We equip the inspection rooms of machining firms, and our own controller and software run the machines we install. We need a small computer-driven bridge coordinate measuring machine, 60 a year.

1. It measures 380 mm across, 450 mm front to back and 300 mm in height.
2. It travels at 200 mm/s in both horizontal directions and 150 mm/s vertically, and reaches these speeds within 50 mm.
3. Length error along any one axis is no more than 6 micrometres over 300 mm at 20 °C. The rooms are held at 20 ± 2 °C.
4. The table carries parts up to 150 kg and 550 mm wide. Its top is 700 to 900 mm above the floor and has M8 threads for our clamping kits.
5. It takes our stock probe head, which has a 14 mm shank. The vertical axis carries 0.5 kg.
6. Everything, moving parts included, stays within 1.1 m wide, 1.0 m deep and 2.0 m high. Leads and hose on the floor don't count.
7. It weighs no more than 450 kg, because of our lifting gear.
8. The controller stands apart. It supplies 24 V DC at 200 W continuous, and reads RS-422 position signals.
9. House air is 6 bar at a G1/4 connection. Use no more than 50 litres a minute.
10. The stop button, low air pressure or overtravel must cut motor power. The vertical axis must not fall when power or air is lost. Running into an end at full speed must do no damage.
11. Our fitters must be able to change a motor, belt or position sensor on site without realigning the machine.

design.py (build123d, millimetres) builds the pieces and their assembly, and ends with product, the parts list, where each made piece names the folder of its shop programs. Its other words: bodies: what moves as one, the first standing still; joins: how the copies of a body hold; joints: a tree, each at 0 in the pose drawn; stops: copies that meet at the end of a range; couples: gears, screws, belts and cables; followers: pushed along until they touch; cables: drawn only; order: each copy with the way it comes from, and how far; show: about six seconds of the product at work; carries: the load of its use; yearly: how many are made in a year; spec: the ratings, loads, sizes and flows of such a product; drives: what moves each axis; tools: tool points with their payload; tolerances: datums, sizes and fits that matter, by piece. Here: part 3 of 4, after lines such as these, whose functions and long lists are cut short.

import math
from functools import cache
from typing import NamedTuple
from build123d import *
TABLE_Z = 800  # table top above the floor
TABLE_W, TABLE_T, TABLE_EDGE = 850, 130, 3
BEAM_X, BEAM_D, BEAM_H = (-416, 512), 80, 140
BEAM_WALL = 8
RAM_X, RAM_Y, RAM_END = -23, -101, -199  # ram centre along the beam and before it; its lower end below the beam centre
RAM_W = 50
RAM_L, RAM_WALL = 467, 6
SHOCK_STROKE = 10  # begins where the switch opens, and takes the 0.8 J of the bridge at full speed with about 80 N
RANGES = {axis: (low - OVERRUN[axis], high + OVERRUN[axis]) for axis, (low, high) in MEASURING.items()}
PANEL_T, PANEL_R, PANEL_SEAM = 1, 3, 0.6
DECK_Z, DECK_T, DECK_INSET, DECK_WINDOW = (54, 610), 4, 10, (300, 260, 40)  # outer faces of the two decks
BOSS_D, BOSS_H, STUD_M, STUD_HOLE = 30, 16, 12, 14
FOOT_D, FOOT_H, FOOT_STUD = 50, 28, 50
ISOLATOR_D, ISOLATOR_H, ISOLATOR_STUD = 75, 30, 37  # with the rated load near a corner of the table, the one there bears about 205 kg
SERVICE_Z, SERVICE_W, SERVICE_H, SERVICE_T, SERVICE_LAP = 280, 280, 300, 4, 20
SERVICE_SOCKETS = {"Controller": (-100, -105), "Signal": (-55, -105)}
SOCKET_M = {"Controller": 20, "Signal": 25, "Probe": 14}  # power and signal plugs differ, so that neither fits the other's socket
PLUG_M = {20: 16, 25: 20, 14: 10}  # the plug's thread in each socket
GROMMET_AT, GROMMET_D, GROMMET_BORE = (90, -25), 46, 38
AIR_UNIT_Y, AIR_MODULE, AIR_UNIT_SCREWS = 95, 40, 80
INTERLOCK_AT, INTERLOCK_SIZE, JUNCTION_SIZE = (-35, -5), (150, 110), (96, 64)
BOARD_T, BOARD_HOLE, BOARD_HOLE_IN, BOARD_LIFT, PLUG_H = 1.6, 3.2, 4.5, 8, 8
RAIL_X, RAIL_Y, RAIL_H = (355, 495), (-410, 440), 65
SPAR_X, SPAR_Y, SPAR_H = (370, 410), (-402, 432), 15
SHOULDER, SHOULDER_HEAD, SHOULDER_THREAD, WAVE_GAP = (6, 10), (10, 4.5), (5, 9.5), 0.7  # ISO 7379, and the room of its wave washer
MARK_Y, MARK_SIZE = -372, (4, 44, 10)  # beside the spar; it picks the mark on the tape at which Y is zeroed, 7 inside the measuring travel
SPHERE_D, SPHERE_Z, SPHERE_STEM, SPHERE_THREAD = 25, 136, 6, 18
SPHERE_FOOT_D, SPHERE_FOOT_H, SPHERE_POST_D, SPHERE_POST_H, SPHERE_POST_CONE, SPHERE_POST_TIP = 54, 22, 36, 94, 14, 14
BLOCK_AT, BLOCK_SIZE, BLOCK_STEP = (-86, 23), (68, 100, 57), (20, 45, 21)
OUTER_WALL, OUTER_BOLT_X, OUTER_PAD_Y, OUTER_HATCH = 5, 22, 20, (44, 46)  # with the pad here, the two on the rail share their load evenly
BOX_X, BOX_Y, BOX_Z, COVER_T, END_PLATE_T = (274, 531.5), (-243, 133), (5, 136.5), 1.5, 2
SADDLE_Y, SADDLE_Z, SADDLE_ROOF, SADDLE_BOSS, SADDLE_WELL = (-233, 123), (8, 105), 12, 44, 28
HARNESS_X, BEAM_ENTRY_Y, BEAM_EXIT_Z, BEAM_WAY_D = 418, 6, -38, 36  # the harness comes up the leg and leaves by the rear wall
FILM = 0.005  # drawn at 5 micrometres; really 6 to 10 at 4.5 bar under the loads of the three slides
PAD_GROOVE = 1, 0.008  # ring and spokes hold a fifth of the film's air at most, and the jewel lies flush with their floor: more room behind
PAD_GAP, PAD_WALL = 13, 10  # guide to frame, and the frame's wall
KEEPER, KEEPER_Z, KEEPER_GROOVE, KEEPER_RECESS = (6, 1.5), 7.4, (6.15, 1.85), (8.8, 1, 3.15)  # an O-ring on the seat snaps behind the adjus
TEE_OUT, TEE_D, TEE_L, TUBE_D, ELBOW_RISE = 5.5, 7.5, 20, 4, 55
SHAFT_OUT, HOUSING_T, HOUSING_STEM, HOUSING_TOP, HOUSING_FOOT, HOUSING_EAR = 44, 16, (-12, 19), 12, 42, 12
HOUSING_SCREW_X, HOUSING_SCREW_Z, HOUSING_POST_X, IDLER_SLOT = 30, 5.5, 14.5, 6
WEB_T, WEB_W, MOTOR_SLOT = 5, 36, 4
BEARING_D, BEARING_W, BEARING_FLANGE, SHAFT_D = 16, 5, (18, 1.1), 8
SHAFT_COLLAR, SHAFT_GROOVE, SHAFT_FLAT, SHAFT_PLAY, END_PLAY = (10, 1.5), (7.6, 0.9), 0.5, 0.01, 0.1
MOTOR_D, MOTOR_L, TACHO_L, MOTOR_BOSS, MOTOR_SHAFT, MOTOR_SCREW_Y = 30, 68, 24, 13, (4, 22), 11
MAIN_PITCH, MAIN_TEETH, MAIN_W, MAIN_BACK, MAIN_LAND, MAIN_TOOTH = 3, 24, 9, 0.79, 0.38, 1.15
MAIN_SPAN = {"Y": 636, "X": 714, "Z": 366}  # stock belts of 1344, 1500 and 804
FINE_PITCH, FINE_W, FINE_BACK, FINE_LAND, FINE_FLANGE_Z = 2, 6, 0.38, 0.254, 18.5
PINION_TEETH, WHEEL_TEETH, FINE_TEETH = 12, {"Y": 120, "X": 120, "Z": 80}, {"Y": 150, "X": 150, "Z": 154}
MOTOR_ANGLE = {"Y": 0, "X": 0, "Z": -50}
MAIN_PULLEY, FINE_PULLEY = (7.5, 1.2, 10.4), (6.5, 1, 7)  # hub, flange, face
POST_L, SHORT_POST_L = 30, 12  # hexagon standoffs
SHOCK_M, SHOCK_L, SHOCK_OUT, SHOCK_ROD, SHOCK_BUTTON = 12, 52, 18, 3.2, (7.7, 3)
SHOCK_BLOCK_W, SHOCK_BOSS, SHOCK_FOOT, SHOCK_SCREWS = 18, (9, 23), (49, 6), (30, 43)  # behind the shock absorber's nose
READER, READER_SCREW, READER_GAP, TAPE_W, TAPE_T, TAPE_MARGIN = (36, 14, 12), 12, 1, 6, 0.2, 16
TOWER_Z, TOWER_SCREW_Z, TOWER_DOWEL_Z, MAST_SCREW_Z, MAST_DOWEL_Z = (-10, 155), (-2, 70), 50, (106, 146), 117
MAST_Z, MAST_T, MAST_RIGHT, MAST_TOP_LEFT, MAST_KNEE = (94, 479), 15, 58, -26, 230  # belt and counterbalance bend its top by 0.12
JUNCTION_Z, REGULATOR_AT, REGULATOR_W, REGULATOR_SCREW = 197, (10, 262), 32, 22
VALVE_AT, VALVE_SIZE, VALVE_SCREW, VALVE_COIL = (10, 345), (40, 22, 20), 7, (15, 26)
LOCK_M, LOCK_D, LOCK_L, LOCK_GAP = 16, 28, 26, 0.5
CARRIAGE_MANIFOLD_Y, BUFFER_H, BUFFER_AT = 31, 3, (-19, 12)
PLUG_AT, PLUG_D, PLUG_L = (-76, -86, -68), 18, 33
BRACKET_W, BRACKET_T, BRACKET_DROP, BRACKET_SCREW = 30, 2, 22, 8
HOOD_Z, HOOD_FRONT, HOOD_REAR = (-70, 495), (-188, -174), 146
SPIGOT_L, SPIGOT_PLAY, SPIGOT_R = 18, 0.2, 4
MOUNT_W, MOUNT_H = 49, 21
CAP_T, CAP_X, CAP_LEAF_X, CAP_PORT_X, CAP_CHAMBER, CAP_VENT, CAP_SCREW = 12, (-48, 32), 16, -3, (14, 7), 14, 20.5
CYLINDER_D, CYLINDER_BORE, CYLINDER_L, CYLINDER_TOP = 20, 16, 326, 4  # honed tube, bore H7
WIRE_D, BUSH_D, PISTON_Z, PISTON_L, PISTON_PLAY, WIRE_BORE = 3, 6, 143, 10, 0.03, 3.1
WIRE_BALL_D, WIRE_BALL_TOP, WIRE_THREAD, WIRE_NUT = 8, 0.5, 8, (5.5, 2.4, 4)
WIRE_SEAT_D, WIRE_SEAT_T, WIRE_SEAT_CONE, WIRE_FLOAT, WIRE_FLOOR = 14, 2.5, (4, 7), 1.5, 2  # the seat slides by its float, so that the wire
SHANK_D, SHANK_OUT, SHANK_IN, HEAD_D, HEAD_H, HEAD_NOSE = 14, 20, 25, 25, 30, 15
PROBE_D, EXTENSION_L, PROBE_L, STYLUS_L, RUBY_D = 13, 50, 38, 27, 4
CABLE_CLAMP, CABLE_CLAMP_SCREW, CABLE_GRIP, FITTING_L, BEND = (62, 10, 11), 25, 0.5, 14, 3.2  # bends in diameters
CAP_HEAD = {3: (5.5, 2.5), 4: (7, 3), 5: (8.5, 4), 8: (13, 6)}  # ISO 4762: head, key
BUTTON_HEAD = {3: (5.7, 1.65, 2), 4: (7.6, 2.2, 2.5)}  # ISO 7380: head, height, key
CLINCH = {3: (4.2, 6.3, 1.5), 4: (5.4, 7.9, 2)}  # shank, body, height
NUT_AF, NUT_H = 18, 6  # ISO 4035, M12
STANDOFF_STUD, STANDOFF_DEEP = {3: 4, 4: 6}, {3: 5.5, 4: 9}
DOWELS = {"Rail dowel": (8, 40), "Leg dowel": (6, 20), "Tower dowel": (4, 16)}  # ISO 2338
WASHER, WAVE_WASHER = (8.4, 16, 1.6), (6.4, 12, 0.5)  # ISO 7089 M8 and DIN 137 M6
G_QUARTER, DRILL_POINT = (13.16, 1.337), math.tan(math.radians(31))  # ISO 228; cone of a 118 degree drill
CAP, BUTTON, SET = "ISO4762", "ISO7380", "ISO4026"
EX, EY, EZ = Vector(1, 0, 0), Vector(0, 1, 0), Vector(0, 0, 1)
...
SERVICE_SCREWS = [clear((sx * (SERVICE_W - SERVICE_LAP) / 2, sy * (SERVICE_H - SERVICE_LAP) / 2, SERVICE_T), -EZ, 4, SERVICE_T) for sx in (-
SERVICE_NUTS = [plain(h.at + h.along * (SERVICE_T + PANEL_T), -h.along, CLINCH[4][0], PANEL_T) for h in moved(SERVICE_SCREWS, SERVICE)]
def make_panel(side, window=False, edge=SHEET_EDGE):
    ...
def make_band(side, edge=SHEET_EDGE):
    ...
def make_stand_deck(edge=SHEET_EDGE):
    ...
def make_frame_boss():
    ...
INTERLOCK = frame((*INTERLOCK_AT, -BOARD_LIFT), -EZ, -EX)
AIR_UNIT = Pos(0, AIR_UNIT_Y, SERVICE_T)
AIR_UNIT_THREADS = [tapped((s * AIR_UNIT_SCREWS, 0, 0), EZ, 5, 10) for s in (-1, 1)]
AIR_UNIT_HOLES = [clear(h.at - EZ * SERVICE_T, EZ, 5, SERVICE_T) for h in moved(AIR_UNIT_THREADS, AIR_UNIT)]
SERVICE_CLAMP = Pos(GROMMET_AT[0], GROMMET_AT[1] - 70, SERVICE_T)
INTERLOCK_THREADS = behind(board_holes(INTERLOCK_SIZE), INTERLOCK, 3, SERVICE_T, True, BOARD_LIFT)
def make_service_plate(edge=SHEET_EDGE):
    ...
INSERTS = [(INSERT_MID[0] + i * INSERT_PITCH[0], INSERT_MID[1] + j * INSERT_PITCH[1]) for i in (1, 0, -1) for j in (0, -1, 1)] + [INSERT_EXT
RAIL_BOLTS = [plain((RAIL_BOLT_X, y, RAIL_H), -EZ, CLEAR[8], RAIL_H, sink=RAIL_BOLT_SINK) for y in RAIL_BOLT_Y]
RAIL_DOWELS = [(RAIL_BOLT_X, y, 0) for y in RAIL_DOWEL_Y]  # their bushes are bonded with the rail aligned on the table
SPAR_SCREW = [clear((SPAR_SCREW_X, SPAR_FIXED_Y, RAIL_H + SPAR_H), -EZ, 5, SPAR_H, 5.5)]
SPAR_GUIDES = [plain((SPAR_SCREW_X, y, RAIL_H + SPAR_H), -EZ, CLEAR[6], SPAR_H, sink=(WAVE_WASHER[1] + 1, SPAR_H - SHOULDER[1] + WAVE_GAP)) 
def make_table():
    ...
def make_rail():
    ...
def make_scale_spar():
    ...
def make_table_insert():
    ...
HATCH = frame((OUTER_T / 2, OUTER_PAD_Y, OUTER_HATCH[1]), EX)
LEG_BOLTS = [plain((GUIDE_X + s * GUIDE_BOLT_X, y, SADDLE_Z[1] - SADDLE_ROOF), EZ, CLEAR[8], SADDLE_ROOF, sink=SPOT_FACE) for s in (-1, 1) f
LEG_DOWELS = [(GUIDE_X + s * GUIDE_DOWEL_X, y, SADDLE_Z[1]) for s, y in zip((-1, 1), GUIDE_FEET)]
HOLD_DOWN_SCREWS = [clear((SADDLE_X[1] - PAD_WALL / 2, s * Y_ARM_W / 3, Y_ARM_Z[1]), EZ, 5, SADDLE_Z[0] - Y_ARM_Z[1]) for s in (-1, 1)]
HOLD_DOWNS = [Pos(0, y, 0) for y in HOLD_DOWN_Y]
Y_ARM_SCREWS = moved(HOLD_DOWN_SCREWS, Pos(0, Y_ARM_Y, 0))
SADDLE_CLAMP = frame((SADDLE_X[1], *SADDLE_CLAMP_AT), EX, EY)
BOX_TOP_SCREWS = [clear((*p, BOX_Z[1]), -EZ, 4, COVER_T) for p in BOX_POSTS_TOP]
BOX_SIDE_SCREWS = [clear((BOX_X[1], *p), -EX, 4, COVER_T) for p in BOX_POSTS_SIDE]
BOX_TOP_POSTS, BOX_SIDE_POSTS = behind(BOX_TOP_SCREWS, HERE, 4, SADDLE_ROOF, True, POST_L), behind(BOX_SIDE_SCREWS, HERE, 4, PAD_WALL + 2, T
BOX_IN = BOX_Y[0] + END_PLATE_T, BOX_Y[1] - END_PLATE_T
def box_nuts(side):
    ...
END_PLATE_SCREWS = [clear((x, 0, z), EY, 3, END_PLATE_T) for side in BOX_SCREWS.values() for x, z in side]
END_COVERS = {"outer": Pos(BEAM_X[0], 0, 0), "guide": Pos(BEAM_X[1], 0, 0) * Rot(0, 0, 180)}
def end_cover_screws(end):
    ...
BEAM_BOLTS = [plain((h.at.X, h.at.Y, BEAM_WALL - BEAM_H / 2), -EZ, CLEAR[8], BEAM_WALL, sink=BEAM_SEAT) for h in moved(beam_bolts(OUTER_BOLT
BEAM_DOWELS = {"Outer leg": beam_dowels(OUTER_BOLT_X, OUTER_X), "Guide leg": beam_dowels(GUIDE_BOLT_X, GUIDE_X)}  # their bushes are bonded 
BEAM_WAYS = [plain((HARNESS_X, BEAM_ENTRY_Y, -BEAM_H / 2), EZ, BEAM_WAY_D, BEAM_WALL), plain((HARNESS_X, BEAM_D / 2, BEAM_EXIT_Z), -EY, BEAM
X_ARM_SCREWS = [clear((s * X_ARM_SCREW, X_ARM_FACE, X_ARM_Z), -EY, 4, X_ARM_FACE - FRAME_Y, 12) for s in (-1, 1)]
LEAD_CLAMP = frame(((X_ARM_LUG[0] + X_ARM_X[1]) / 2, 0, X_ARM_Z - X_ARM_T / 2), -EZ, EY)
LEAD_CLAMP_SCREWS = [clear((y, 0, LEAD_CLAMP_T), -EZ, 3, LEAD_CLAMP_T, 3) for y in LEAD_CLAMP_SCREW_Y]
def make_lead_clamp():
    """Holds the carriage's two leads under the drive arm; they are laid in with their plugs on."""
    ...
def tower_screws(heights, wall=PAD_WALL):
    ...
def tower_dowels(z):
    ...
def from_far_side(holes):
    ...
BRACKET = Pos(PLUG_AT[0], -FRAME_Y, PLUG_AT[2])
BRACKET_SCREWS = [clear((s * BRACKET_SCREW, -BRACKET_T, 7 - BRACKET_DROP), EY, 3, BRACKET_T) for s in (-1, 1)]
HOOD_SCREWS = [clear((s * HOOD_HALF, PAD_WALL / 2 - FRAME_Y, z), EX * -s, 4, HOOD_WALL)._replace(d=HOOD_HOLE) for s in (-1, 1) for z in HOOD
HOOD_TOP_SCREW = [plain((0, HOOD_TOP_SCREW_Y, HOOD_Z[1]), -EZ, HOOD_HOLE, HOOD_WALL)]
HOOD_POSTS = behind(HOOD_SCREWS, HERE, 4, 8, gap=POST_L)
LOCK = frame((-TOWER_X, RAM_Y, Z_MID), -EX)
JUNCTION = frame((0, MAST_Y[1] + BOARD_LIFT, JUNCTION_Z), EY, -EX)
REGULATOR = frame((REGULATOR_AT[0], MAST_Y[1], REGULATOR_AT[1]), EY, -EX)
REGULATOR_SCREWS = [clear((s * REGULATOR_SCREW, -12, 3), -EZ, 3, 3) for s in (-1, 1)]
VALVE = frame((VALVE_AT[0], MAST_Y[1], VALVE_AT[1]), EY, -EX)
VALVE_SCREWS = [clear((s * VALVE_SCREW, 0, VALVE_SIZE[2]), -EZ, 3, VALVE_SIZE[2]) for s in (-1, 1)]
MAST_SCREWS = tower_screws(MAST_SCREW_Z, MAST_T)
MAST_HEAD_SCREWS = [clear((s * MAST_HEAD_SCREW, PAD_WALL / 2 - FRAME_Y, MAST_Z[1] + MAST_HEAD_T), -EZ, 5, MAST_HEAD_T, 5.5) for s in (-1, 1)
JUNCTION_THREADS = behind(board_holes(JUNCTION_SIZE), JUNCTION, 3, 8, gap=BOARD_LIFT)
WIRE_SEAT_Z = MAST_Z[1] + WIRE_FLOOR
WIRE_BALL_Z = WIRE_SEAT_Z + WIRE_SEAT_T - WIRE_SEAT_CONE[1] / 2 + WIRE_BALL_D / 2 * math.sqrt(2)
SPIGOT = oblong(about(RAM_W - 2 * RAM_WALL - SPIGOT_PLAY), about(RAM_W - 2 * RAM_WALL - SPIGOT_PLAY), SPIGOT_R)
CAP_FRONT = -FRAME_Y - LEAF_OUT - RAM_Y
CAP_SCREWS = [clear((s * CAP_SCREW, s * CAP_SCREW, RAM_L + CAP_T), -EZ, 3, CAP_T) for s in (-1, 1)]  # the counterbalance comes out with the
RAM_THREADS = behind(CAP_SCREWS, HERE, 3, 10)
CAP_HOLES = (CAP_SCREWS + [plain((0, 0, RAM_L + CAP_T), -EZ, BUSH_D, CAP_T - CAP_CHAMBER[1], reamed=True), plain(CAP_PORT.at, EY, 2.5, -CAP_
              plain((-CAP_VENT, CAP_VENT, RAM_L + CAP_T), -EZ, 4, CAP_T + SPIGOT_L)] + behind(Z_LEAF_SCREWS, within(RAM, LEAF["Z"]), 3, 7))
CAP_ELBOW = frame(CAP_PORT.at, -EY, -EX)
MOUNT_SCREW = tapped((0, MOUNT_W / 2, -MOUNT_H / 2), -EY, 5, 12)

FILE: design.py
MOUNT_HOLES = [plain((0, 0, -MOUNT_H), EZ, SHANK_D, MOUNT_H + SPIGOT_L, reamed=True), MOUNT_SCREW._replace(depth=(MOUNT_W - SHANK_D) / 2 + 1, through=True)]


@cache
def make_ram():
    with BuildPart() as ram:
        block(about(RAM_W), about(RAM_W), (0, RAM_L))
        chamfer(ram.edges().filter_by(Axis.Z) + ram.edges().group_by(Axis.Z)[0], 0.5)  # the lower end leads in between the pads
        slab("z", (0, RAM_L), oblong(about(RAM_W - 2 * RAM_WALL), about(RAM_W - 2 * RAM_WALL), SPIGOT_R), CUT)
        drill(RAM_THREADS)
    return ram.part


@cache
def make_ram_cap():
    with BuildPart() as cap:
        slab("z", (RAM_L, RAM_L + CAP_T), oblong(CAP_X, (CAP_FRONT, RAM_W / 2 + 1), 2))
        slab("z", (RAM_L - SPIGOT_L, RAM_L), SPIGOT)
        rod((0, 0, RAM_L - CYLINDER_TOP), -EZ, CYLINDER_D + 0.1, SPIGOT_L, CUT)
        rod((0, 0, RAM_L + CAP_CHAMBER[1]), -EZ, CAP_CHAMBER[0], SPIGOT_L, CUT)
        drill(CAP_HOLES)
    return cap.part


@cache
def make_head_mount():
    with BuildPart() as mount:
        slab("z", (-MOUNT_H, 0), oblong(about(MOUNT_W), about(MOUNT_W), 1.5))
        slab("z", (0, SPIGOT_L), SPIGOT)
        drill(MOUNT_HOLES)
    return mount.part


BUSH_PROFILE = [(WIRE_D / 2 + 0.015, 0), (BUSH_D / 2 - 0.3, 0), (BUSH_D / 2 - 0.02, 0.5), (BUSH_D / 2 - 0.02, CAP_T - CAP_CHAMBER[1]), (WIRE_D / 2 + 0.015, CAP_T - CAP_CHAMBER[1])]
WIRE_NUT_Z = WIRE_BALL_Z + WIRE_BALL_TOP
WIRE_L = round(WIRE_NUT_Z + WIRE_NUT[2] + 1 - PISTON_Z + PISTON_L / 2)
WIRE_SEAT_PROFILE = [(WIRE_SEAT_CONE[0] / 2, 0), (WIRE_SEAT_D / 2, 0), (WIRE_SEAT_D / 2, WIRE_SEAT_T), (WIRE_SEAT_CONE[1] / 2, WIRE_SEAT_T),
                     (WIRE_SEAT_CONE[0] / 2, WIRE_SEAT_T - (WIRE_SEAT_CONE[1] - WIRE_SEAT_CONE[0]) / 2)]


def make_wire_seat():
    return make_turned(*WIRE_SEAT_PROFILE)


def make_wire_bush():
    return make_turned(*BUSH_PROFILE)


def make_cylinder():
    return make_turned(*oblong((CYLINDER_BORE / 2, CYLINDER_D / 2), (-CYLINDER_L, 0)))


def make_wire():
    return make_turned(*oblong((0, WIRE_D / 2), (0, WIRE_L)))


@cache
def make_piston():
    """A band of a sphere, so that it can't jam in the cylinder."""
    with BuildPart() as piston:
        Sphere((CYLINDER_BORE - PISTON_PLAY) / 2)
        Cylinder(CYLINDER_BORE, PISTON_L, mode=Mode.INTERSECT)
        Cylinder(WIRE_BORE / 2, PISTON_L, mode=CUT)
    return piston.part


@cache
def make_wire_ball():
    with BuildPart() as ball:
        Sphere(WIRE_BALL_D / 2)
        split(bisect_by=Plane.XY, keep=Keep.BOTTOM)
        Cylinder(WIRE_BALL_D / 2, WIRE_BALL_TOP, align=UP)
        Cylinder(WIRE_BORE / 2, 2 * WIRE_BALL_D, mode=CUT)
    return ball.part


# ================================================================ bought parts
def shank(m, length):
    tip = 0.12 * m
    return [(0, -length), (m / 2 - tip, -length), (m / 2, tip - length), (m / 2, 0)]


@cache
def make_cap_screw(m, length):
    d, key = CAP_HEAD[m]
    with BuildPart() as screw:
        turned(shank(m, length) + [(d / 2, 0), (d / 2, 0.9 * m), (d / 2 - 0.1 * m, m), (0, m)])
        hexagon(m, key, -0.55 * m, CUT)
    return screw.part


@cache
def make_button_screw(m, length):
    d, height, key = BUTTON_HEAD[m]
    with BuildPart() as screw:
        turned(shank(m, length) + [(d / 2, 0), (d / 2, 0.15 * height), (0.4 * d, 0.7 * height, 0.3 * d), (0.22 * d + 0.2, height), (0, height)])
        hexagon(height, key, -0.6 * height, CUT)
    return screw.part


@cache
def make_set_screw(m, length):
    with BuildPart() as screw:
        turned(shank(m, length) + [(0, 0)])
        hexagon(0, m / 2, -0.4 * min(m, length), CUT)
    return screw.part


def make_screw(standard, m, length):
    return {CAP: make_cap_screw, BUTTON: make_button_screw, SET: make_set_screw}[standard](m, length)


@cache
def make_nut(m=12, across=NUT_AF, height=NUT_H):
    with BuildPart() as nut:
        hexagon(0, across, height)
        Cylinder(m / 2, height, align=UP, mode=CUT)
    return nut.part


@cache
def make_wire_nut():
    across, body, height = WIRE_NUT
    with BuildPart() as nut:
        hexagon(0, across, body)
        turned([(0, body), (2.6, body), (2.2, height), (0, height)])
        Cylinder(WIRE_D / 2, height, align=UP, mode=CUT)
    return nut.part


def make_washer(bore, outside, thick):
    return make_turned(*oblong((bore / 2, outside / 2), (0, thick)))


def make_dowel(d, length):
    lead = d / 10
    return make_turned((0, 0), (d / 2 - lead, 0), (d / 2, lead), (d / 2, length - lead), (d / 2 - lead, length), (0, length))


@cache
def make_shoulder_screw():
    (d, length), (head, height), (m, stud) = SHOULDER, SHOULDER_HEAD, SHOULDER_THREAD
    with BuildPart() as screw:
        turned([(r, z - length) for r, z in shank(m, stud)] + [(d / 2, -length), (d / 2, 0), (head / 2, 0), (head / 2, height - 0.5), (head / 2 - 0.5, height), (0, height)])
        hexagon(height, 3, -2.5, CUT)
    return screw.part


def make_clinch_nut(m):
    neck, body, height = CLINCH[m]
    return make_turned((m / 2, -0.9), (neck / 2, -0.9), (neck / 2, 0), (body / 2, 0), (body / 2, height), (m / 2, height))


@cache
def make_standoff(m, length):
    with BuildPart() as standoff:
        hexagon(0, CAP_HEAD[m][0], length)
        turned(shank(m, STANDOFF_STUD[m]) + [(0, 0)])
        rod((0, 0, length), -EZ, m, STANDOFF_DEEP[m], CUT)
    return standoff.part


@cache
def make_ball(d):
    with BuildPart() as ball:
        Sphere(d / 2)
    return ball.part


@cache
def make_levelling_foot():
    with BuildPart() as foot:
        turned([(0, 0), (FOOT_D / 2, 0), (FOOT_D / 2, 5), (13, 12), (11, 15), (5, 15), (5, FOOT_H), (STUD_M / 2, FOOT_H), (STUD_M / 2, FOOT_H + FOOT_STUD), (0, FOOT_H + FOOT_STUD)])
        hexagon(FOOT_H, 17, -7)
    return foot.part


def make_isolator():
    r, h = ISOLATOR_D / 2, ISOLATOR_H
    return make_turned((0, -h - ISOLATOR_STUD), (STUD_M / 2, -h - ISOLATOR_STUD), (STUD_M / 2, -h), (r, -h), (r, 4 - h), (r - 4, 4 - h), (r - 7, -h / 2, 12), (r - 4, -4), (r, -4), (r, 0), (0, 0))


def make_bearing_ring(outer):
    """F688: the flange's face lies on z = 0."""
    d, lip = BEARING_FLANGE
    if outer:
        return make_turned((5.4, -lip), (d / 2, -lip), (d / 2, 0), (BEARING_D / 2, 0), (BEARING_D / 2, BEARING_W - lip), (5.4, BEARING_W - lip), (5.4, 2.4), (5.9, 1.4), (5.4, 0.4))
    return make_turned((SHAFT_D / 2, -lip), (5.35, -lip), (5.35, 0.4), (5.85, 1.4), (5.35, 2.4), (5.35, BEARING_W - lip), (SHAFT_D / 2, BEARING_W - lip))


@cache
def make_circlip():
    with BuildPart() as clip:
        turned(oblong((SHAFT_GROOVE[0] / 2, 5.3), (0.05, 0.85)))
        block((0, SHAFT_D), about(1), (0, 1), CUT)
    return clip.part


@cache
def make_pulley(teeth, pitch, bore):
    """Flanged, with a hub on z = 0 and its set screw along x."""
    main = pitch == MAIN_PITCH
    (hub, flange, face), deep, hub_d = MAIN_PULLEY if main else FINE_PULLEY, 1.28 if main else 0.75, max(2 * bore, 10)
    r = teeth * pitch / math.tau - (MAIN_LAND if main else FINE_LAND)
    groove = [(r, -0.35), (r - deep, -0.22), (r - deep, 0.22), (r, 0.35)]
    corners = [(q * math.cos((k + u) * math.tau / teeth), q * math.sin((k + u) * math.tau / teeth)) for k in range(teeth) for q, u in groove]
    with BuildPart() as pulley:
        slab("z", (hub + flange, hub + flange + face), corners)
        for z in (hub, hub + flange + face):
            rod((0, 0, z), EZ, 2 * r + 3.8, flange)
        rod((0, 0, 0), EZ, hub_d, hub)
        if r > 25:
            for angle in range(30, 360, 60):
                rod(point(Rot(0, 0, angle), 0.57 * r, 0, 0), EZ, 0.45 * r, 2 * face + hub, CUT)
        drill([plain((0, 0, 0), EZ, bore, hub + 2 * flange + face), pulley_thread(pitch, bore)._replace(depth=hub_d / 2)])
    return pulley.part


def pulley_thread(pitch, bore):
    hub, r = (MAIN_PULLEY if pitch == MAIN_PITCH else FINE_PULLEY)[0], max(bore, 5)
    return tapped((r, 0, hub / 2), -EX, 4 if bore > 4 else 3, r - bore / 2, True)


@cache
def make_main_belt(axis):
    """From the idler at the origin to the drive pulley on x."""
    span, half = MAIN_SPAN[axis], MAIN_SPAN[axis] + math.pi * MAIN_R

    def on_loop(s, h):
        side, s = divmod(s % (2 * half), half)
        a = max(s - span, 0) / MAIN_R
        x, y = min(s, span) + (MAIN_R + h) * math.sin(a), (MAIN_R + h) * math.cos(a)
        return (span - x, -y) if side else (x, y)

    tooth = [(-0.95, -MAIN_LAND), (-0.45, -MAIN_LAND - MAIN_TOOTH), (0.45, -MAIN_LAND - MAIN_TOOTH), (0.95, -MAIN_LAND)]
    with BuildPart() as belt:
        with BuildSketch() as back:
            with Locations((span / 2, 0)):
                SlotCenterToCenter(span, 2 * (MAIN_R + MAIN_BACK))
        inside = Wire.make_polygon([on_loop(k * MAIN_PITCH + u, h) for k in range(round(2 * half / MAIN_PITCH)) for u, h in tooth])
        extrude(Face(back.face().outer_wire(), [inside]).moved(Pos(0, 0, -MAIN_W / 2)), MAIN_W, dir=EZ, clean=False)
    return belt.part


@cache
def make_reducer_belt(axis):  # its 0.75 mm teeth are left off
    span, wheel, pinion = motor_span(axis), fine_radius(WHEEL_TEETH[axis]), fine_radius(PINION_TEETH)
    sin = (wheel - pinion) / span
    cos = math.sqrt(1 - sin * sin)
    with BuildPart() as belt:
        for h, mode in ((FINE_BACK, Mode.ADD), (-FINE_LAND, CUT)):
            (x0, y0), (x1, y1) = ((x + (r + h) * sin, (r + h) * cos) for x, r in ((0, wheel), (span, pinion)))
            with BuildSketch(Plane.XY.offset(-FINE_W / 2)):
                with BuildLine():
                    ThreePointArc((x0, y0), (-wheel - h, 0), (x0, -y0))
                    Line((x0, -y0), (x1, -y1))
                    ThreePointArc((x1, -y1), (span + pinion + h, 0), (x1, y1))
                    Line((x1, y1), (x0, y0))
                make_face()
            extrude(amount=FINE_W, dir=EZ, mode=mode)
    return belt.part


MOTOR_THREADS = [tapped((0, s * MOTOR_SCREW_Y, 0), -EZ, 3, 5) for s in (-1, 1)]


@cache
def make_motor():
    r, end = MOTOR_D / 2, -MOTOR_L - TACHO_L
    with BuildPart() as motor:
        turned([(0, end), (r - 3, end), (r - 2, end + 1), (r - 2, -MOTOR_L), (r, -MOTOR_L), (r, 0), (MOTOR_BOSS / 2, 0), (MOTOR_BOSS / 2, 2), (0, 2)])
        rod((0, 0, 2), -EZ, MOTOR_SHAFT[0] + 0.04, 22, CUT)
        drill(MOTOR_THREADS)
    return motor.part


@cache
def make_motor_shaft():
    d, length = MOTOR_SHAFT
    with BuildPart() as shaft:
        rod((0, 0, -19.95), EZ, d, length + 19.95)
        block((d / 2 - SHAFT_FLAT, d), about(d), (6, length), CUT)
    return shaft.part


@cache
def make_box(x, y, z, *holes):
    with BuildPart() as box:
        block(about(x), about(y), (0, z))
        drill(holes)
    return box.part


def make_shock_absorber():
    """Its nose, on z = 0, is the positive stop."""
    r, bore, (button, height) = SHOCK_M / 2, SHOCK_ROD / 2 + 0.03, SHOCK_BUTTON
    return make_turned((0, -SHOCK_L), (r - 0.7, -SHOCK_L), (r, 0.7 - SHOCK_L), (r, -0.5), (r - 0.5, 0), (button / 2 + 0.2, 0), (button / 2 + 0.2, -height), (bore, -height), (bore, -2 * SHOCK_STROKE), (0, -2 * SHOCK_STROKE))

def make_shock_plunger():
    (button, height), r = SHOCK_BUTTON, SHOCK_ROD / 2
    return make_turned((0, -SHOCK_STROKE), (r, -SHOCK_STROKE), (r, SHOCK_STROKE - height), (button / 2, SHOCK_STROKE - height), (button / 2, SHOCK_STROKE, 0.8), (0, SHOCK_STROKE))


def make_buffer():
    return make_turned((0, -BUFFER_H), (4.2, -BUFFER_H), (5, 0), (0, 0))


def make_push_in(tube, m=5, stud=4):
    r, length = max(tube + 5, m + 3) / 2, FITTING_L
    return make_turned((1.2, -stud), (m / 2, -stud), (m / 2, 0), (r, 0), (r, length - 3), (r - 1.5, length - 3), (r - 1.5, length - 1), (r, length - 1), (r, length), (tube / 2 + 0.05, length), (tube / 2 + 0.05, 3), (1.2, 3))


REGULATOR_PORTS = [tapped((s * REGULATOR_W / 2, 0, REGULATOR_W / 2), EX * -s, 5, 6) for s in (-1, 1)]
LOCK_PORT = [tapped((0, 0, LOCK_L), -EZ, 5, 6)]
VALVE_PORTS = [tapped((s * VALVE_SIZE[0] / 2, 0, VALVE_SIZE[2] / 2), EX * -s, 5, 6) for s in (-1, 1)]
AIR_UNIT_PORTS = [tapped((s * 3 * AIR_MODULE, 0, AIR_MODULE / 2 + 5), EX * -s, G_QUARTER[0], 10, pitch=G_QUARTER[1]) for s in (-1, 1)]


@cache
def make_regulator():
    w = REGULATOR_W
    with BuildPart() as regulator:
        slab("z", (0, w), oblong(about(w), about(w + 4), 4))
        block(about(2 * REGULATOR_SCREW + 10), (-18, -6), (0, 3))
        rod((0, w / 2, w / 2), EY, w - 6, 16)
        rod((0, w, w / 2), EY, w - 14, 14)
        drill(REGULATOR_PORTS + REGULATOR_SCREWS)
    return regulator.part


@cache
def make_lock_valve():
    length, width, height = VALVE_SIZE
    with BuildPart() as valve:
        block(about(length), about(width), (0, height))
        block(about(VALVE_COIL[0]), (width / 2, width / 2 + VALVE_COIL[1]), (1, 1 + VALVE_COIL[0]))
        drill(VALVE_PORTS + VALVE_SCREWS)
    return valve.part


@cache
def make_ram_lock():
    tip = LOCK_GAP - PAD_GAP - PAD_WALL
    with BuildPart() as lock:
        turned([(0, tip), (6, tip), (6, -PAD_WALL), (LOCK_M / 2, -PAD_WALL), (LOCK_M / 2, 0), (LOCK_D / 2, 0), (LOCK_D / 2, LOCK_L - 1), (LOCK_D / 2 - 1, LOCK_L), (0, LOCK_L)])
        drill(LOCK_PORT)
    return lock.part


@cache
def make_air_unit():
    """Shut-off valve, two filters, regulator with gauge, solenoid valve and pressure switch, in a row along x."""
    m, mid = AIR_MODULE, AIR_MODULE / 2 + 5
    at = [(k - 2.5) * m for k in range(6)]
    with BuildPart() as unit:
        block(about(6 * m - 4), about(m - 10), about(m - 10, mid))
        for x in at:
            slab("z", about(m, mid), oblong(about(m - 2 * (abs(x) < 2 * m), x), about(m), 4))
        for h in AIR_UNIT_THREADS:
            block(about(14, h.at.X), about(m - 16), (0, mid))
        for x, way, d, length in ((at[0], EY, 24, 36), (at[1], -EY, 34, 85), (at[2], -EY, 34, 85), (at[3], -EY, 30, 60), (at[4], EY, 28, 48), (at[5], EY, 22, 44)):
            rod((x, 0, mid), way, d, length)
        for x in at[1:3]:
            rod((x, 0, mid), -EY, 8, 95)
        rod((at[3], 0, mid), EZ, 12, m / 2 + 6)
        rod((at[3], 0, mid + m / 2 + 4), EZ, m, 16)
        drill(AIR_UNIT_THREADS + AIR_UNIT_PORTS)
    return unit.part


def make_socket(m):
    """Panel socket: its flange lies on z = 0, its thread passes through the panel."""
    return make_turned((0, -14), (m / 2, -14), (m / 2, 0), (m / 2 + 3, 0), (m / 2 + 3, 2), (PLUG_M[m] / 2, 2), (PLUG_M[m] / 2, -6), (0, -6))


def make_socket_nut(m):
    return make_nut(m, round(1.2 * m), 3)


def make_plug(m):
    r = (m + PLUG_D - SOCKET_M["Probe"]) / 2
    return make_turned((0, -6), (PLUG_M[m] / 2, -6), (PLUG_M[m] / 2, 2), (r, 2), (r, PLUG_L - 3), (r - 3, PLUG_L), (0, PLUG_L))


GROMMETS = {"Grommet": (GROMMET_BORE, GROMMET_D, SERVICE_T), "Beam grommet": (BEAM_WAY_D - 4, BEAM_WAY_D, BEAM_WALL)}


def make_grommet(bore, hole, wall):
    r, lip = hole / 2, hole / 2 + min(hole / 12, 2)
    return make_turned((bore / 2, -2, 0.8), (lip, -2, 0.8), (lip, 0), (r, 0), (r, wall), (lip, wall), (lip, wall + 2, 0.8), (bore / 2, wall + 2, 0.8))


def make_hatch_plug():
    r, barb = OUTER_HATCH[0] / 2, -OUTER_WALL - 1
    return make_turned((0, 0), (r - 1.2, 0), (r - 1.2, barb - 3), (r - 0.4, barb - 3), (r + 0.7, barb), (r, barb + 1), (r, 0), (r + 2, 0), (r + 2, 1), (0, 1))


HEAD_Z = -MOUNT_H - SHANK_OUT
PROBE_Z = [HEAD_Z - HEAD_H - HEAD_NOSE - length for length in (0, EXTENSION_L, EXTENSION_L + PROBE_L)]
TIP_Z = PROBE_Z[2] - STYLUS_L
HEAD_LEAD = Vector(-HEAD_D / 2 - 14, 0, HEAD_Z - 12)


@cache
def make_probe_head():
    r = SHANK_D / 2 - 0.01
    with BuildPart() as head:
        turned([(0, SHANK_IN - MOUNT_H), (r - 0.5, SHANK_IN - MOUNT_H), (r, SHANK_IN - MOUNT_H - 0.5), (r, HEAD_Z), (HEAD_D / 2, HEAD_Z, 1), (HEAD_D / 2, HEAD_Z - HEAD_H + 6),
                (PROBE_D / 2, HEAD_Z - HEAD_H), (0, HEAD_Z - HEAD_H)])
        rod(HEAD_LEAD, EX, 14, HEAD_D)  # socket of the lead
        rod((0, 0, HEAD_LEAD.Z), -EY, 5, HEAD_D / 2 + 1.5)  # lamp
        rod((0, 0, HEAD_Z - HEAD_H), EZ, 8, 6, CUT)
    return head.part


def make_probe_bar(length, thread, grooves=()):
    """Extension or probe: M8 stud above, a thread below."""
    r = PROBE_D / 2
    side = [c for z in grooves for c in ((r, -z), (r - 0.4, -z), (r - 0.4, -z - 1), (r, -z - 1))]
    return make_turned((0, 5), (4, 5), (4, 0), (r, 0), *side, (r, 1 - length), (r - 1, -length), (thread / 2, -length), (thread / 2, 6 - length), (0, 6 - length))


def make_stylus():
    return make_turned((0, 3), (1, 3), (1, 0), (1.5, 0), (1.5, -4), (0.75, -8), (0.75, RUBY_D / 2 - STYLUS_L), (0, RUBY_D / 2 - STYLUS_L))


@cache
def make_reference_sphere():
    centre = SPHERE_Z - SPHERE_FOOT_H - SPHERE_POST_H
    with BuildPart() as sphere:
        turned(shank(SPHERE_STEM, 9) + [(5, 0), (5, 3), (3.5, 5), (3.5, centre), (0, centre)])
        with Locations((0, 0, centre)):
            Sphere(SPHERE_D / 2)
    return sphere.part


def make_tape(axis):
    return make_box(TAPE_MARGIN + RANGES[axis][1] - RANGES[axis][0], TAPE_W, TAPE_T)


# ================================================================ where the pieces stand, in the order in which they go in
AT, BODIES, JOINS = {}, {"base": []}, []


def xyz(v):
    return [round(c, 4) + 0.0 for c in Vector(v)]


def put(body, name, places, way=EZ, travel=40):
    """Adds copies to a body and gives the steps that bring them in. In a piece's own frame, `way` is where it comes from, or its moves from its place outward."""
    steps = {}
    for at in places if isinstance(places, list) else [places]:
        AT.setdefault(name, []).append(at)
        BODIES.setdefault(body, []).append(last(name))
        if way is None:
            how = {"in_place": "wound"}  # the belts are endless, and are looped over their pulleys while slack
        else:
            how = {"path": [xyz(turn(at, move)) for move in way]} if isinstance(way, list) else {"from": xyz(turn(at, way)), "travel": travel}
        steps.setdefault(str(how), {"put": [], **how})["put"].append(last(name))
    return list(steps.values())


def last(name):
    return f"{name}-{len(AT[name])}"


def every(name):
    return [f"{name}-{k + 1}" for k in range(len(AT[name]))]


def joined(kind, hosts, steps):
    JOINS.extend([copy, host if "-" in host else last(host), kind] for step in steps for copy in step["put"] for host in ([hosts] if isinstance(hosts, str) else hosts))
    return steps


def together(*steps):
    """The parts of one bought unit."""
    return [steps[0] | {"put": [copy for step in steps for copy in step["put"]]}]


def group(name, way, travel, steps):
    return [{"group": name, "steps": steps}, {"put": ["@" + name], "from": xyz(way), "travel": travel}]


def screwed(body, name, at, holes, screw, way=EZ, travel=40):
    """A piece and its screws."""
    return put(body, name, at, way, travel) + put(body, screw, heads(holes, at))


def washered(body, name, holes, place, travel):
    """Bolts that bear on stone or ceramic: each has a washer, and is tightened to 10 N m."""
    return put(body, "Washer", heads(holes, place), EZ, travel) + put(body, name, heads(holes, place, WASHER[2]), EZ, travel)


def dowels(body, name, host, link, places, way):
    """Pressed half way into their host, from which they stand out along `way`."""
    return joined("press", host, put(body, name, [link * frame(Vector(at) - way * (DOWELS[name][1] / 2), way) for at in places], EZ, 25))


PRELOAD = {"Y": "Rail preload spring", "X": "Preload spring", "Z": "Ram preload spring"}


def air_bearings(body, link, pads, nut_way=EZ):
    """Springs and ball go in with grease, and the pad snaps in after them. The adjusters stand a turn back until the guide is in."""
    steps = []
    for pad in pads:
        at, name = link * pad.place, f"{pad.size} air pad"
        steps += put(body, "Adjuster", at * Pos(0, 0, adjuster_z(pad)), EZ if nut_way == EZ else -EZ, 30)
        steps += put(body, "Lock nut", at * Pos(0, 0, PAD_GAP + PAD_WALL - FILM), nut_way, 20)
        steps += put(body, PRELOAD[pad.size], at * Pos(0, 0, STACK_Z), -EZ, 12) if pad.sprung else []
        steps += put(body, "Pivot ball", at * Pos(0, 0, BALL_Z), -EZ, 15)
        built = put(body, name, at) + joined("glue", name, put(body, "Ball seat", at * Pos(0, 0, SEAT_Z)))
        built += joined("snap", "Adjuster", put(body, "Keeper ring", at * Pos(0, 0, SEAT_Z + KEEPER_Z), EZ, 10))
        built += joined("glue", name, put(body, "Orifice", at * Pos(0, 0, PAD_GROOVE[1]), -EZ, 10))
        steps += group(last(name).lower(), -pad.lift, 10, built + put(body, "Pad elbow" if pad.last else "Pad tee", link * pad.fitting))
    return steps


def pulley(body, name, at, pitch, bore, way):
    thread, length = pulley_thread(pitch, bore), 4 if bore > 4 else 3
    seat = frame((bore / 2 - SHAFT_FLAT + length, 0, thread.at.Z), EX)
    return put(body, name, at, way) + put(body, "Pulley screw" if bore > 4 else "Pinion screw", at * seat, EZ, 8)  # on the flat; its thread locker is left off


def spindle(link, body, at, shaft):
    """Two flanged bearings, held in by the shaft's collar and circlip, and the main pulley."""
    steps = []
    for seat in (at, at * frame((0, 0, HOUSING_T), -EZ)):
        steps += together(*put(link, "Bearing outer ring", seat, -EZ), *put(body, "Bearing inner ring", seat, -EZ))
    steps += put(body, shaft, at, -EZ, 60) + put(body, "Circlip", at * Pos(0, 0, CLIP_Z), -EX, 15)
    return steps + pulley(body, "Main pulley", at * Pos(0, 0, MAIN_HUB_Z), MAIN_PITCH, SHAFT_D, -EZ)


def belt_drive(axis, link):
    at, idler, web = DRIVE[axis], IDLER[axis], DRIVE[axis] * MOTOR[axis]
    shaft, rotor, small = f"{axis} drive shaft", f"{axis} rotor", "Z " * (axis == "Z")
    motor, fine = web * Pos(0, 0, HOUSING_T - WEB_T), frame((0, 0, FINE_HUB_Z), -EZ, EX)
    steps = put(link, (small + "drive housing").capitalize(), at) + spindle(link, shaft, at, "Drive shaft")
    steps += together(*put(link, "Motor", motor, -EZ), *put(rotor, "Motor shaft", motor, -EZ)) + put(link, "Motor screw", heads(MOTOR_SCREWS, web))
    steps += pulley(rotor, "Pinion", web * fine, FINE_PITCH, MOTOR_SHAFT[0], -EZ) + pulley(shaft, (small + "reducer wheel").capitalize(), at * fine, FINE_PITCH, SHAFT_D, -EZ)
    steps += put(link, (small + "reducer belt").capitalize(), at * Rot(0, 0, MOTOR_ANGLE[axis]) * Pos(0, 0, FINE_Z), None)
    steps = group(f"{axis} drive", EX if axis == "Z" else turn(at, EY), 110, steps) + put(link, "Drive screw", heads(HOUSING_SCREWS, at))
    steps += group(f"{axis} idler", turn(idler, EY), 70, put(link, "Idler block", idler) + spindle(link, f"{axis} idler", idler, "Idler shaft"))
    steps += put(link, "Drive screw", heads(HOUSING_SCREWS, idler)) + put(link, f"{axis} belt", idler * Pos(0, 0, MAIN_Z), None)
    tension = TENSION_HOLE[0].at
    return steps + put(link, "Tension screw", idler * frame((-HOUSING_SCREW_X - 2.5 - 10, tension.Y, tension.Z), -EX), EZ, 15)


def belt_clamp(axis, body):
    at, side = LEAF[axis], EY * 20 if axis == "Z" else -EY * 60
    steps = put(body, "Clamp pad", at) + (screwed(body, "Ram leaf", at, Z_LEAF_SCREWS, "Leaf screw") if axis == "Z" else screwed(body, "Coupling leaf", at, LEAF_SCREWS, "Leaf screw"))
    return steps + put(body, "Clamp jaw", at, [-EZ * 3, side]) + put(body, "Clamp screw", heads(Z_CLAMP_SCREWS if axis == "Z" else LEAF_CLAMP_SCREWS, at))


def belt_cover(axis, body):
    steps = put(body, "Cover standoff", heads(HOUSING_POST, DRIVE[axis]) + heads(HOUSING_POST, IDLER[axis]))
    return steps + screwed(body, f"{axis} belt cover", DRIVE[axis], belt_cover_screws(axis), "Cover screw", EY, 60)


def fitted(body, link, name, places, holes, screw):
    return [step for at in places for step in screwed(body, name, link * at, holes, screw, EZ, 15)]


def shock_absorbers(axis, body, link, places):
    steps = []
    for k, at in enumerate(link * place for place in places):
        steps += screwed(body, "Shock block", at, SHOCK_BLOCK_SCREWS, "Shock block screw")
        steps += together(*put(body, "Shock absorber", at * SHOCK, EZ, SHOCK_L), *put(f"{axis} plunger {k + 1}", "Shock plunger", at * SHOCK, EZ, SHOCK_L))
        steps += put(body, "Lock nut", at * SHOCK * Pos(0, 0, -SHOCK_BOSS[0]), EZ, 25)
    return steps


def reader(body, link, at, wall, shim=True):
    steps = put(body, "Reader shim", link * at * SHIM, EZ, 14) if shim else []
    return steps + put(body, "Scale reader", link * at, EZ, 14) + put(body, "Reader screw", heads(reader_screws(at, wall), link))


def tape(axis, body, host, reader_at):
    """Glued where it passes under its reader over the whole travel."""
    middle = TRAVEL[axis] * (sum(RANGES[axis]) / 2) * (-1 if axis == "Z" else 1)
    return joined("glue", host, put(body, f"{axis} scale tape", Pos(middle) * reader_at * frame((0, 0, READER[2] + READER_GAP), -EZ, EX)))


MANIFOLD_WAYS = MANIFOLD_ENDS + MANIFOLD_PORTS


def manifold(body, at, mains, branches):
    steps = screwed(body, "Manifold", at, MANIFOLD_SCREWS, "Manifold screw")
    for k, port in enumerate(heads(MANIFOLD_WAYS, at)):
        steps += put(body, "Main push-in" if k in mains else "Branch push-in" if k in branches else "Port plug", port, EZ, 10)  # their thread sealant is left off
    return steps


def board(body, name, at, size, threads, link):
    return put(body, "Board standoff", heads(threads, link)) + screwed(body, name, link * at, board_holes(size), "Board screw")


def socket(body, kind, at, wall):
    return put(body, f"{kind} socket", at) + put(body, f"{kind} socket nut", at * frame((0, 0, -wall), -EZ), EZ, 20) + put(body, f"{kind} plug", at)


def stand():
    low, top, flip = Pos(0, 0, DECK_Z[0]), Pos(0, 0, DECK_Z[1]), Rot(180, 0, 0)
    steps = put("base", "Stand deck", low * flip)
    steps += joined("weld", "Stand deck", put("base", "Stand post", [frame((x, y, DECK_Z[0] + DECK_T), (x, y, 0), EZ) for x, y in POSTS], EX))
    posts = every("Stand post")
    steps += joined("weld", posts[::2], put("base", "Long brace", Pos(0, 0, BRACE_Z) * Rot(0, 0, BRACE_ANGLE), EZ, 60))
    for half, post in zip(HALF_TURNS, posts[1::2]):
        steps += joined("weld", [post, "Long brace"], put("base", "Short brace", Pos(0, 0, BRACE_Z) * half * Rot(0, 0, -BRACE_ANGLE), EZ, 60))
    steps += joined("weld", posts + every("Short brace") + ["Long brace"], put("base", "Stand deck", top))
    steps += joined("weld", "Stand deck-1", put("base", "Frame boss", [low * Pos(*p) * flip for p in POSTS]))
    steps += joined("weld", "Stand deck-2", put("base", "Frame boss", [top * Pos(*p) for p in POSTS]))
    steps += put("base", "Stud nut", [low * Pos(*p, -BOSS_H) * flip for p in POSTS] + [top * Pos(*p, BOSS_H) for p in POSTS])
    steps += put("base", "Levelling foot", [Pos(*p) for p in POSTS], -EZ, 60) + put("base", "Isolator", [Pos(*p, TABLE_Z - TABLE_T) for p in POSTS], EZ, 60)
    steps += put("base", "Front panel", HALF_TURNS, -EY, 120) + put("base", "Side panel", HALF_TURNS[1], EX, 120)
    steps += group("service panel", EX, 120, put("base", "Service panel", HERE) + joined("press", "Service panel", put("base", "Panel nut", heads(SERVICE_NUTS, HERE))))
    steps += put("base", "Front band", HALF_TURNS, -EY, 120) + put("base", "Side band", HALF_TURNS, EX, 120)
    holes = [h for side in (False, True) for h in panel_screws(side, PANEL_SCREW_Z[0]) + panel_screws(side, PANEL_SCREW_Z[1], -PANEL_T)]
    return steps + put("base", "Panel screw", [at for half in HALF_TURNS for at in heads(holes, half)], EZ, 20)


def service_plate():
    steps = put("base", "Service plate", SERVICE) + put("base", "Grommet", SERVICE * Pos(*GROMMET_AT))
    steps += [step for kind, p in SERVICE_SOCKETS.items() for step in socket("base", kind, SERVICE * Pos(*p, SERVICE_T), SERVICE_T)]
    steps += put("base", "Air unit", SERVICE * AIR_UNIT) + put("base", "Air unit screw", heads(AIR_UNIT_HOLES, SERVICE))
    inlet, outlet = heads(AIR_UNIT_PORTS, SERVICE * AIR_UNIT)
    steps += put("base", "Inlet push-in", inlet, EZ, 15) + put("base", "Outlet push-in", outlet, EZ, 15)
    steps += board("base", "Interlock board", INTERLOCK, INTERLOCK_SIZE, INTERLOCK_THREADS, SERVICE)
    steps += screwed("base", "Cable clamp", SERVICE * SERVICE_CLAMP, CABLE_CLAMP_SCREWS, "Clamp screw")
    return group("service plate", EX, 80, steps) + put("base", "Cover screw", heads(SERVICE_SCREWS, SERVICE))


def table():
    steps = put("base", "Granite table", TABLE) + joined("glue", "Granite table", put("base", "Table insert", [TABLE * Pos(*p) for p in INSERTS]))
    JOINS.extend(["Granite table-1", isolator, "rests"] for isolator in every("Isolator"))
    steps += dowels("base", "Rail dowel", "Granite table", TABLE, RAIL_DOWELS, EZ) + put("base", "Guide rail", TABLE, EZ, 80) + washered("base", "Rail bolt", RAIL_BOLTS, TABLE, 90)
    steps += screwed("base", "Scale spar", TABLE, SPAR_SCREW, "Spar screw") + put("base", "Wave washer", heads(SPAR_GUIDES, TABLE)) + put("base", "Shoulder screw", heads(SPAR_GUIDES, TABLE, WAVE_GAP))
    steps += tape("Y", "base", "Scale spar", BRIDGE * Y_READER)
    steps += joined("glue", "Scale spar", put("base", "Reference magnet", TABLE * Pos(SPAR_X[0] - MARK_SIZE[0] / 2, MARK_Y, RAIL_H + SPAR_H - MARK_SIZE[2])))
    steps += shock_absorbers("Y", "base", TABLE, Y_SHOCKS) + fitted("base", TABLE, "Limit switch", Y_SWITCHES, SWITCH_HOLES, "Switch screw")
    return group("table", EZ, 100, steps) + belt_drive("Y", "base")


def guide_foot():
    steps = put("bridge", "Saddle", BRIDGE) + dowels("bridge", "Leg dowel", "Saddle", BRIDGE, LEG_DOWELS, EZ) + put("bridge", "Guide leg", BRIDGE * GUIDE_LEG)
    steps += put("bridge", "Leg bolt", heads(LEG_BOLTS, BRIDGE)) + dowels("bridge", "Leg dowel", "Guide leg", BRIDGE, BEAM_DOWELS["Guide leg"], EZ)
    steps += air_bearings("bridge", BRIDGE, SADDLE_PADS) + reader("bridge", BRIDGE, Y_READER, SADDLE_ROOF) + manifold("bridge", BRIDGE * SADDLE_MANIFOLD, (1, 6), (3, 7))
    steps += screwed("bridge", "Cable clamp", BRIDGE * SADDLE_CLAMP, CABLE_CLAMP_SCREWS, "Clamp screw")
    steps += put("bridge", "Cover standoff", heads(BOX_TOP_POSTS, BRIDGE)) + put("bridge", "Short standoff", heads(BOX_SIDE_POSTS, BRIDGE))
    steps = group("guide foot", EZ, 120, steps) + screwed("bridge", "Y drive arm", BRIDGE, Y_ARM_SCREWS, "Arm screw", EX, 100)
    for n, (at, pad) in enumerate(zip(HOLD_DOWNS, HOLD_DOWN_PADS)):
        steps += group(f"hold-down {n + 1}", EX, 100, put("bridge", "Hold-down bracket", BRIDGE * at) + air_bearings("bridge", BRIDGE, [pad]))
        steps += put("bridge", "Arm screw", heads(HOLD_DOWN_SCREWS, BRIDGE * at))
    return steps


def outer_leg():
    """Its pad is set to height on the bench, and the leg is bolted to the beam before the two are set down."""
    steps = put("bridge", "Outer leg", BRIDGE * OUTER_LEG) + air_bearings("bridge", BRIDGE, [LEG_PAD], [EZ * 20, turn(LEG_PAD.place.inverse(), EX) * 60])
    steps += joined("snap", "Outer leg", put("bridge", "Hatch plug", BRIDGE * OUTER_LEG * HATCH)) + dowels("bridge", "Leg dowel", "Outer leg", BRIDGE, BEAM_DOWELS["Outer leg"], EZ)
    return group("outer leg", -EZ, 40, steps) + washered("bridge", "Beam bolt", BEAM_BOLTS[:4], BEAM, BEAM_H + 30)


def ram():
    cap = put("ram", "Ram cap", RAM) + joined("glue", "Ram cap", put("ram", "Wire bush", RAM * Pos(0, 0, RAM_L + CAP_CHAMBER[1])))
    cap += joined("glue", "Ram cap", put("ram", "Cylinder", RAM * Pos(0, 0, RAM_L - CYLINDER_TOP), -EZ, 30))
    piston = put("carriage", "Piston wire", WIRE * Pos(0, 0, PISTON_Z - PISTON_L / 2)) + joined("solder", "Piston wire", put("carriage", "Piston", WIRE * Pos(0, 0, PISTON_Z), -EZ))
    cap += group("piston", -EZ, WIRE_L + CYLINDER_L, piston) + put("ram", "Pad elbow", RAM * CAP_ELBOW)
    steps = put("ram", "Ram", RAM) + tape("Z", "ram", "Ram", CARRIAGE * Z_READER) + joined("glue", "Ram", put("ram", "Head mount", RAM, -EZ))
    return group("ram", EZ, RAM_L, steps + group("ram cap", EZ, CYLINDER_L + 10, cap) + put("ram", "Ram cap screw", heads(CAP_SCREWS, RAM)))


def mast_head():
    """The wire hangs by its nut on a ball washer, in a seat that is free to slide."""
    steps = screwed("carriage", "Mast head", CARRIAGE, MAST_HEAD_SCREWS, "Tower screw") + joined("rests", "Mast head", put("carriage", "Wire seat", WIRE * Pos(0, 0, WIRE_SEAT_Z)))
    steps += joined("rests", "Wire seat", put("carriage", "Wire ball", WIRE * Pos(0, 0, WIRE_BALL_Z))) + joined("rests", "Wire ball", put("carriage", "Wire nut", WIRE * Pos(0, 0, WIRE_NUT_Z)))
    return steps + joined("glue", "Mast head", put("carriage", "Buffer", WIRE * Pos(BUFFER_AT[1], 0, MAST_Z[1]), -EZ, 10))

def carriage():
    steps = put("carriage", "Ram tower", CARRIAGE) + dowels("carriage", "Tower dowel", "Ram tower", CARRIAGE, tower_dowels(TOWER_DOWEL_Z) + tower_dowels(MAST_DOWEL_Z), EY)
    steps += screwed("carriage", "Carriage frame", CARRIAGE, tower_screws(TOWER_SCREW_Z), "Tower screw", EY) + screwed("carriage", "Mast", CARRIAGE, MAST_SCREWS, "Tower screw", EY)
    # The upper front X pad is the datum, set to a gauge before the ram hides it. The Z pads are set with the ram in and the air on, the lower rear one through the frame, before the beam goes in.
    steps += air_bearings("carriage", CARRIAGE, LOWER_PADS[::-1] + UPPER_PADS[::-1] + LEFT_PADS + RIGHT_PADS)
    steps += fitted("carriage", CARRIAGE, "Limit switch", Z_SWITCHES, SWITCH_HOLES, "Switch screw")
    steps += reader("carriage", CARRIAGE, X_READER, PAD_WALL) + reader("carriage", CARRIAGE, Z_READER, PAD_WALL, shim=False)
    steps += joined("glue", "Ram tower", put("carriage", "Buffer", CARRIAGE * frame((PAD_WALL / 2 - TOWER_X, RAM_Y + BUFFER_AT[0], TOWER_Z[1]), -EZ), -EZ)) + ram() + mast_head()
    steps += belt_drive("Z", "carriage") + belt_clamp("Z", "ram")
    steps += put("carriage", "Ram lock", CARRIAGE * LOCK) + put("carriage", "Branch push-in", heads(LOCK_PORT, CARRIAGE * LOCK), EZ, 10)
    steps += screwed("carriage", "Balance regulator", CARRIAGE * REGULATOR, REGULATOR_SCREWS, "Switch screw") + put("carriage", "Branch push-in", heads(REGULATOR_PORTS, CARRIAGE * REGULATOR), EZ, 10)
    steps += screwed("carriage", "Lock valve", CARRIAGE * VALVE, VALVE_SCREWS, "Manifold screw") + put("carriage", "Branch push-in", heads(VALVE_PORTS, CARRIAGE * VALVE), EZ, 10)
    steps += board("carriage", "Junction board", JUNCTION, JUNCTION_SIZE, JUNCTION_THREADS, CARRIAGE) + manifold("carriage", CARRIAGE * CARRIAGE_MANIFOLD, (0,), range(2, 8))
    steps += screwed("carriage", "Socket bracket", CARRIAGE * BRACKET, BRACKET_SCREWS, "Motor screw", -EY) + socket("carriage", "Probe", CARRIAGE * frame(PLUG_AT, -EZ), BRACKET_T)
    return group("carriage", -EX, BEAM_X[1], steps + put("carriage", "Cover standoff", heads(HOOD_POSTS, CARRIAGE)))


def beam():
    steps = put("bridge", "Beam", BEAM) + tape("X", "bridge", "Beam", CARRIAGE * X_READER) + put("bridge", "Beam grommet", [BEAM * frame(h.at, h.along) for h in BEAM_WAYS], -EZ, 20) + carriage()
    steps = group("beam", EZ, 60, steps + outer_leg()) + washered("bridge", "Beam bolt", BEAM_BOLTS[4:], BEAM, BEAM_H + 30)
    steps += shock_absorbers("X", "bridge", BEAM, X_SHOCKS) + fitted("bridge", BEAM, "Limit switch", X_SWITCHES, SWITCH_HOLES, "Switch screw")
    steps += screwed("carriage", "X drive arm", CARRIAGE, X_ARM_SCREWS, "X arm screw", EY) + screwed("carriage", "Lead clamp", CARRIAGE * LEAD_CLAMP, LEAD_CLAMP_SCREWS, "Clamp screw", EZ, 20)
    steps += belt_drive("X", "bridge")
    return steps + belt_clamp("X", "carriage") + belt_clamp("Y", "bridge")


def covers():
    steps = belt_cover("Y", "base") + belt_cover("X", "bridge")
    for end, at in END_COVERS.items():
        steps += screwed("bridge", f"{end.capitalize()} end cover", BEAM * at, end_cover_screws(end), "Plate screw")
    for side, way, holes in (("inner", -EX, BOX_TOP_SCREWS), ("outer", EX, BOX_SIDE_SCREWS)):
        name = f"{side.capitalize()} foot cover"
        nuts = [frame(h.at, -h.along) for h in moved(box_nuts(side), BRIDGE)]
        steps += group(name.lower(), way, 260, put("bridge", name, BRIDGE) + joined("press", name, put("bridge", "Cover nut", nuts, EZ, 10))) + put("bridge", "Cover screw", heads(holes, BRIDGE))
    front, rear = (BRIDGE * Pos(0, y, 0) for y in (BOX_Y[0], BOX_IN[1]))
    steps += put("bridge", "Foot end plate", [front, rear], EZ, 100) + put("bridge", "Plate screw", heads(END_PLATE_SCREWS, front) + heads(from_far_side(END_PLATE_SCREWS), rear))
    return steps + screwed("carriage", "Hood", CARRIAGE, HOOD_SCREWS + HOOD_TOP_SCREW, "Cover screw", EZ, HOOD_Z[1] - HOOD_Z[0])


def probing():
    steps = together(*put("ram", "Probe head", RAM, -EZ), *put("ram", "Head nose", RAM * Pos(0, 0, HEAD_Z - HEAD_H), -EZ))
    steps += put("ram", "Head screw", RAM * frame((0, SHANK_D / 2 - 0.01 + 16, MOUNT_SCREW.at.Z), EY))
    steps += put("ram", "Probe extension", RAM * Pos(0, 0, PROBE_Z[0]), -EZ, 10) + put("ram", "Touch probe", RAM * Pos(0, 0, PROBE_Z[1]), -EZ, 10)
    steps += together(*put("ram", "Stylus", RAM * Pos(0, 0, PROBE_Z[2]), -EZ, 10), *put("ram", "Ruby", RAM * Pos(0, 0, TIP_Z), -EZ, 10))
    post = TABLE * Pos(*INSERTS[0], SPHERE_FOOT_H)
    steps += put("base", "Sphere foot", TABLE * Pos(*INSERTS[0])) + put("base", "Sphere post", post) + put("base", "Reference sphere", post * Pos(0, 0, SPHERE_POST_H))
    return steps + joined("rests", "Granite table", put("base", "Test block", TABLE * Pos(*BLOCK_AT)))


ORDER = stand() + service_plate() + table() + guide_foot() + beam() + covers() + probing()

if __name__ == "__main__":
    assembly = Compound(children=[
        *[at * make_stand_deck() for at in AT["Stand deck"]],  # Stand deck
        *[at * make_stand_tube("post") for at in AT["Stand post"]],  # Stand post
        *[at * make_stand_tube("long brace") for at in AT["Long brace"]],  # Long brace
        *[at * make_stand_tube("short brace") for at in AT["Short brace"]],  # Short brace
        *[at * make_frame_boss() for at in AT["Frame boss"]],  # Frame boss
        *[at * make_nut() for at in AT["Stud nut"]],  # Stud nut
        *[at * make_levelling_foot() for at in AT["Levelling foot"]],  # Levelling foot
        *[at * make_isolator() for at in AT["Isolator"]],  # Isolator
        *[at * make_panel(False) for at in AT["Front panel"]],  # Front panel
        *[at * make_panel(True) for at in AT["Side panel"]],  # Side panel
        *[at * make_panel(True, True) for at in AT["Service panel"]],  # Service panel
        *[at * make_clinch_nut(4) for at in AT["Panel nut"]],  # Panel nut
        *[at * make_band(False) for at in AT["Front band"]],  # Front band
        *[at * make_band(True) for at in AT["Side band"]],  # Side band
        *[at * make_service_plate() for at in AT["Service plate"]],  # Service plate
        *[at * make_grommet(*GROMMETS["Grommet"]) for at in AT["Grommet"]],  # Grommet
        *[at * make_grommet(*GROMMETS["Beam grommet"]) for at in AT["Beam grommet"]],  # Beam grommet
        *[at * make_socket(SOCKET_M["Controller"]) for at in AT["Controller socket"]],  # Controller socket
        *[at * make_socket_nut(SOCKET_M["Controller"]) for at in AT["Controller socket nut"]],  # Controller socket nut
        *[at * make_plug(SOCKET_M["Controller"]) for at in AT["Controller plug"]],  # Controller plug
        *[at * make_socket(SOCKET_M["Signal"]) for at in AT["Signal socket"]],  # Signal socket
        *[at * make_socket_nut(SOCKET_M["Signal"]) for at in AT["Signal socket nut"]],  # Signal socket nut
        *[at * make_plug(SOCKET_M["Signal"]) for at in AT["Signal plug"]],  # Signal plug
        *[at * make_air_unit() for at in AT["Air unit"]],  # Air unit
        *[at * make_push_in(8, G_QUARTER[0], 8) for at in AT["Inlet push-in"]],  # Inlet push-in
        *[at * make_push_in(6, G_QUARTER[0], 8) for at in AT["Outlet push-in"]],  # Outlet push-in
        *[at * make_push_in(6) for at in AT["Main push-in"]],  # Main push-in
        *[at * make_push_in(TUBE_D) for at in AT["Branch push-in"]],  # Branch push-in
        *[at * make_board(INTERLOCK_SIZE) for at in AT["Interlock board"]],  # Interlock board
        *[at * make_board(JUNCTION_SIZE) for at in AT["Junction board"]],  # Junction board
        *[at * make_standoff(3, BOARD_LIFT) for at in AT["Board standoff"]],  # Board standoff
        *[at * make_standoff(4, POST_L) for at in AT["Cover standoff"]],  # Cover standoff
        *[at * make_standoff(4, SHORT_POST_L) for at in AT["Short standoff"]],  # Short standoff
        *[at * make_cable_clamp() for at in AT["Cable clamp"]],  # Cable clamp
        *[at * make_lead_clamp() for at in AT["Lead clamp"]],  # Lead clamp
        *[at * make_table() for at in AT["Granite table"]],  # Granite table
        *[at * make_table_insert() for at in AT["Table insert"]],  # Table insert
        *[at * make_rail() for at in AT["Guide rail"]],  # Guide rail
        *[at * make_scale_spar() for at in AT["Scale spar"]],  # Scale spar
        *[at * make_shoulder_screw() for at in AT["Shoulder screw"]],  # Shoulder screw
        *[at * make_washer(*WAVE_WASHER) for at in AT["Wave washer"]],  # Wave washer
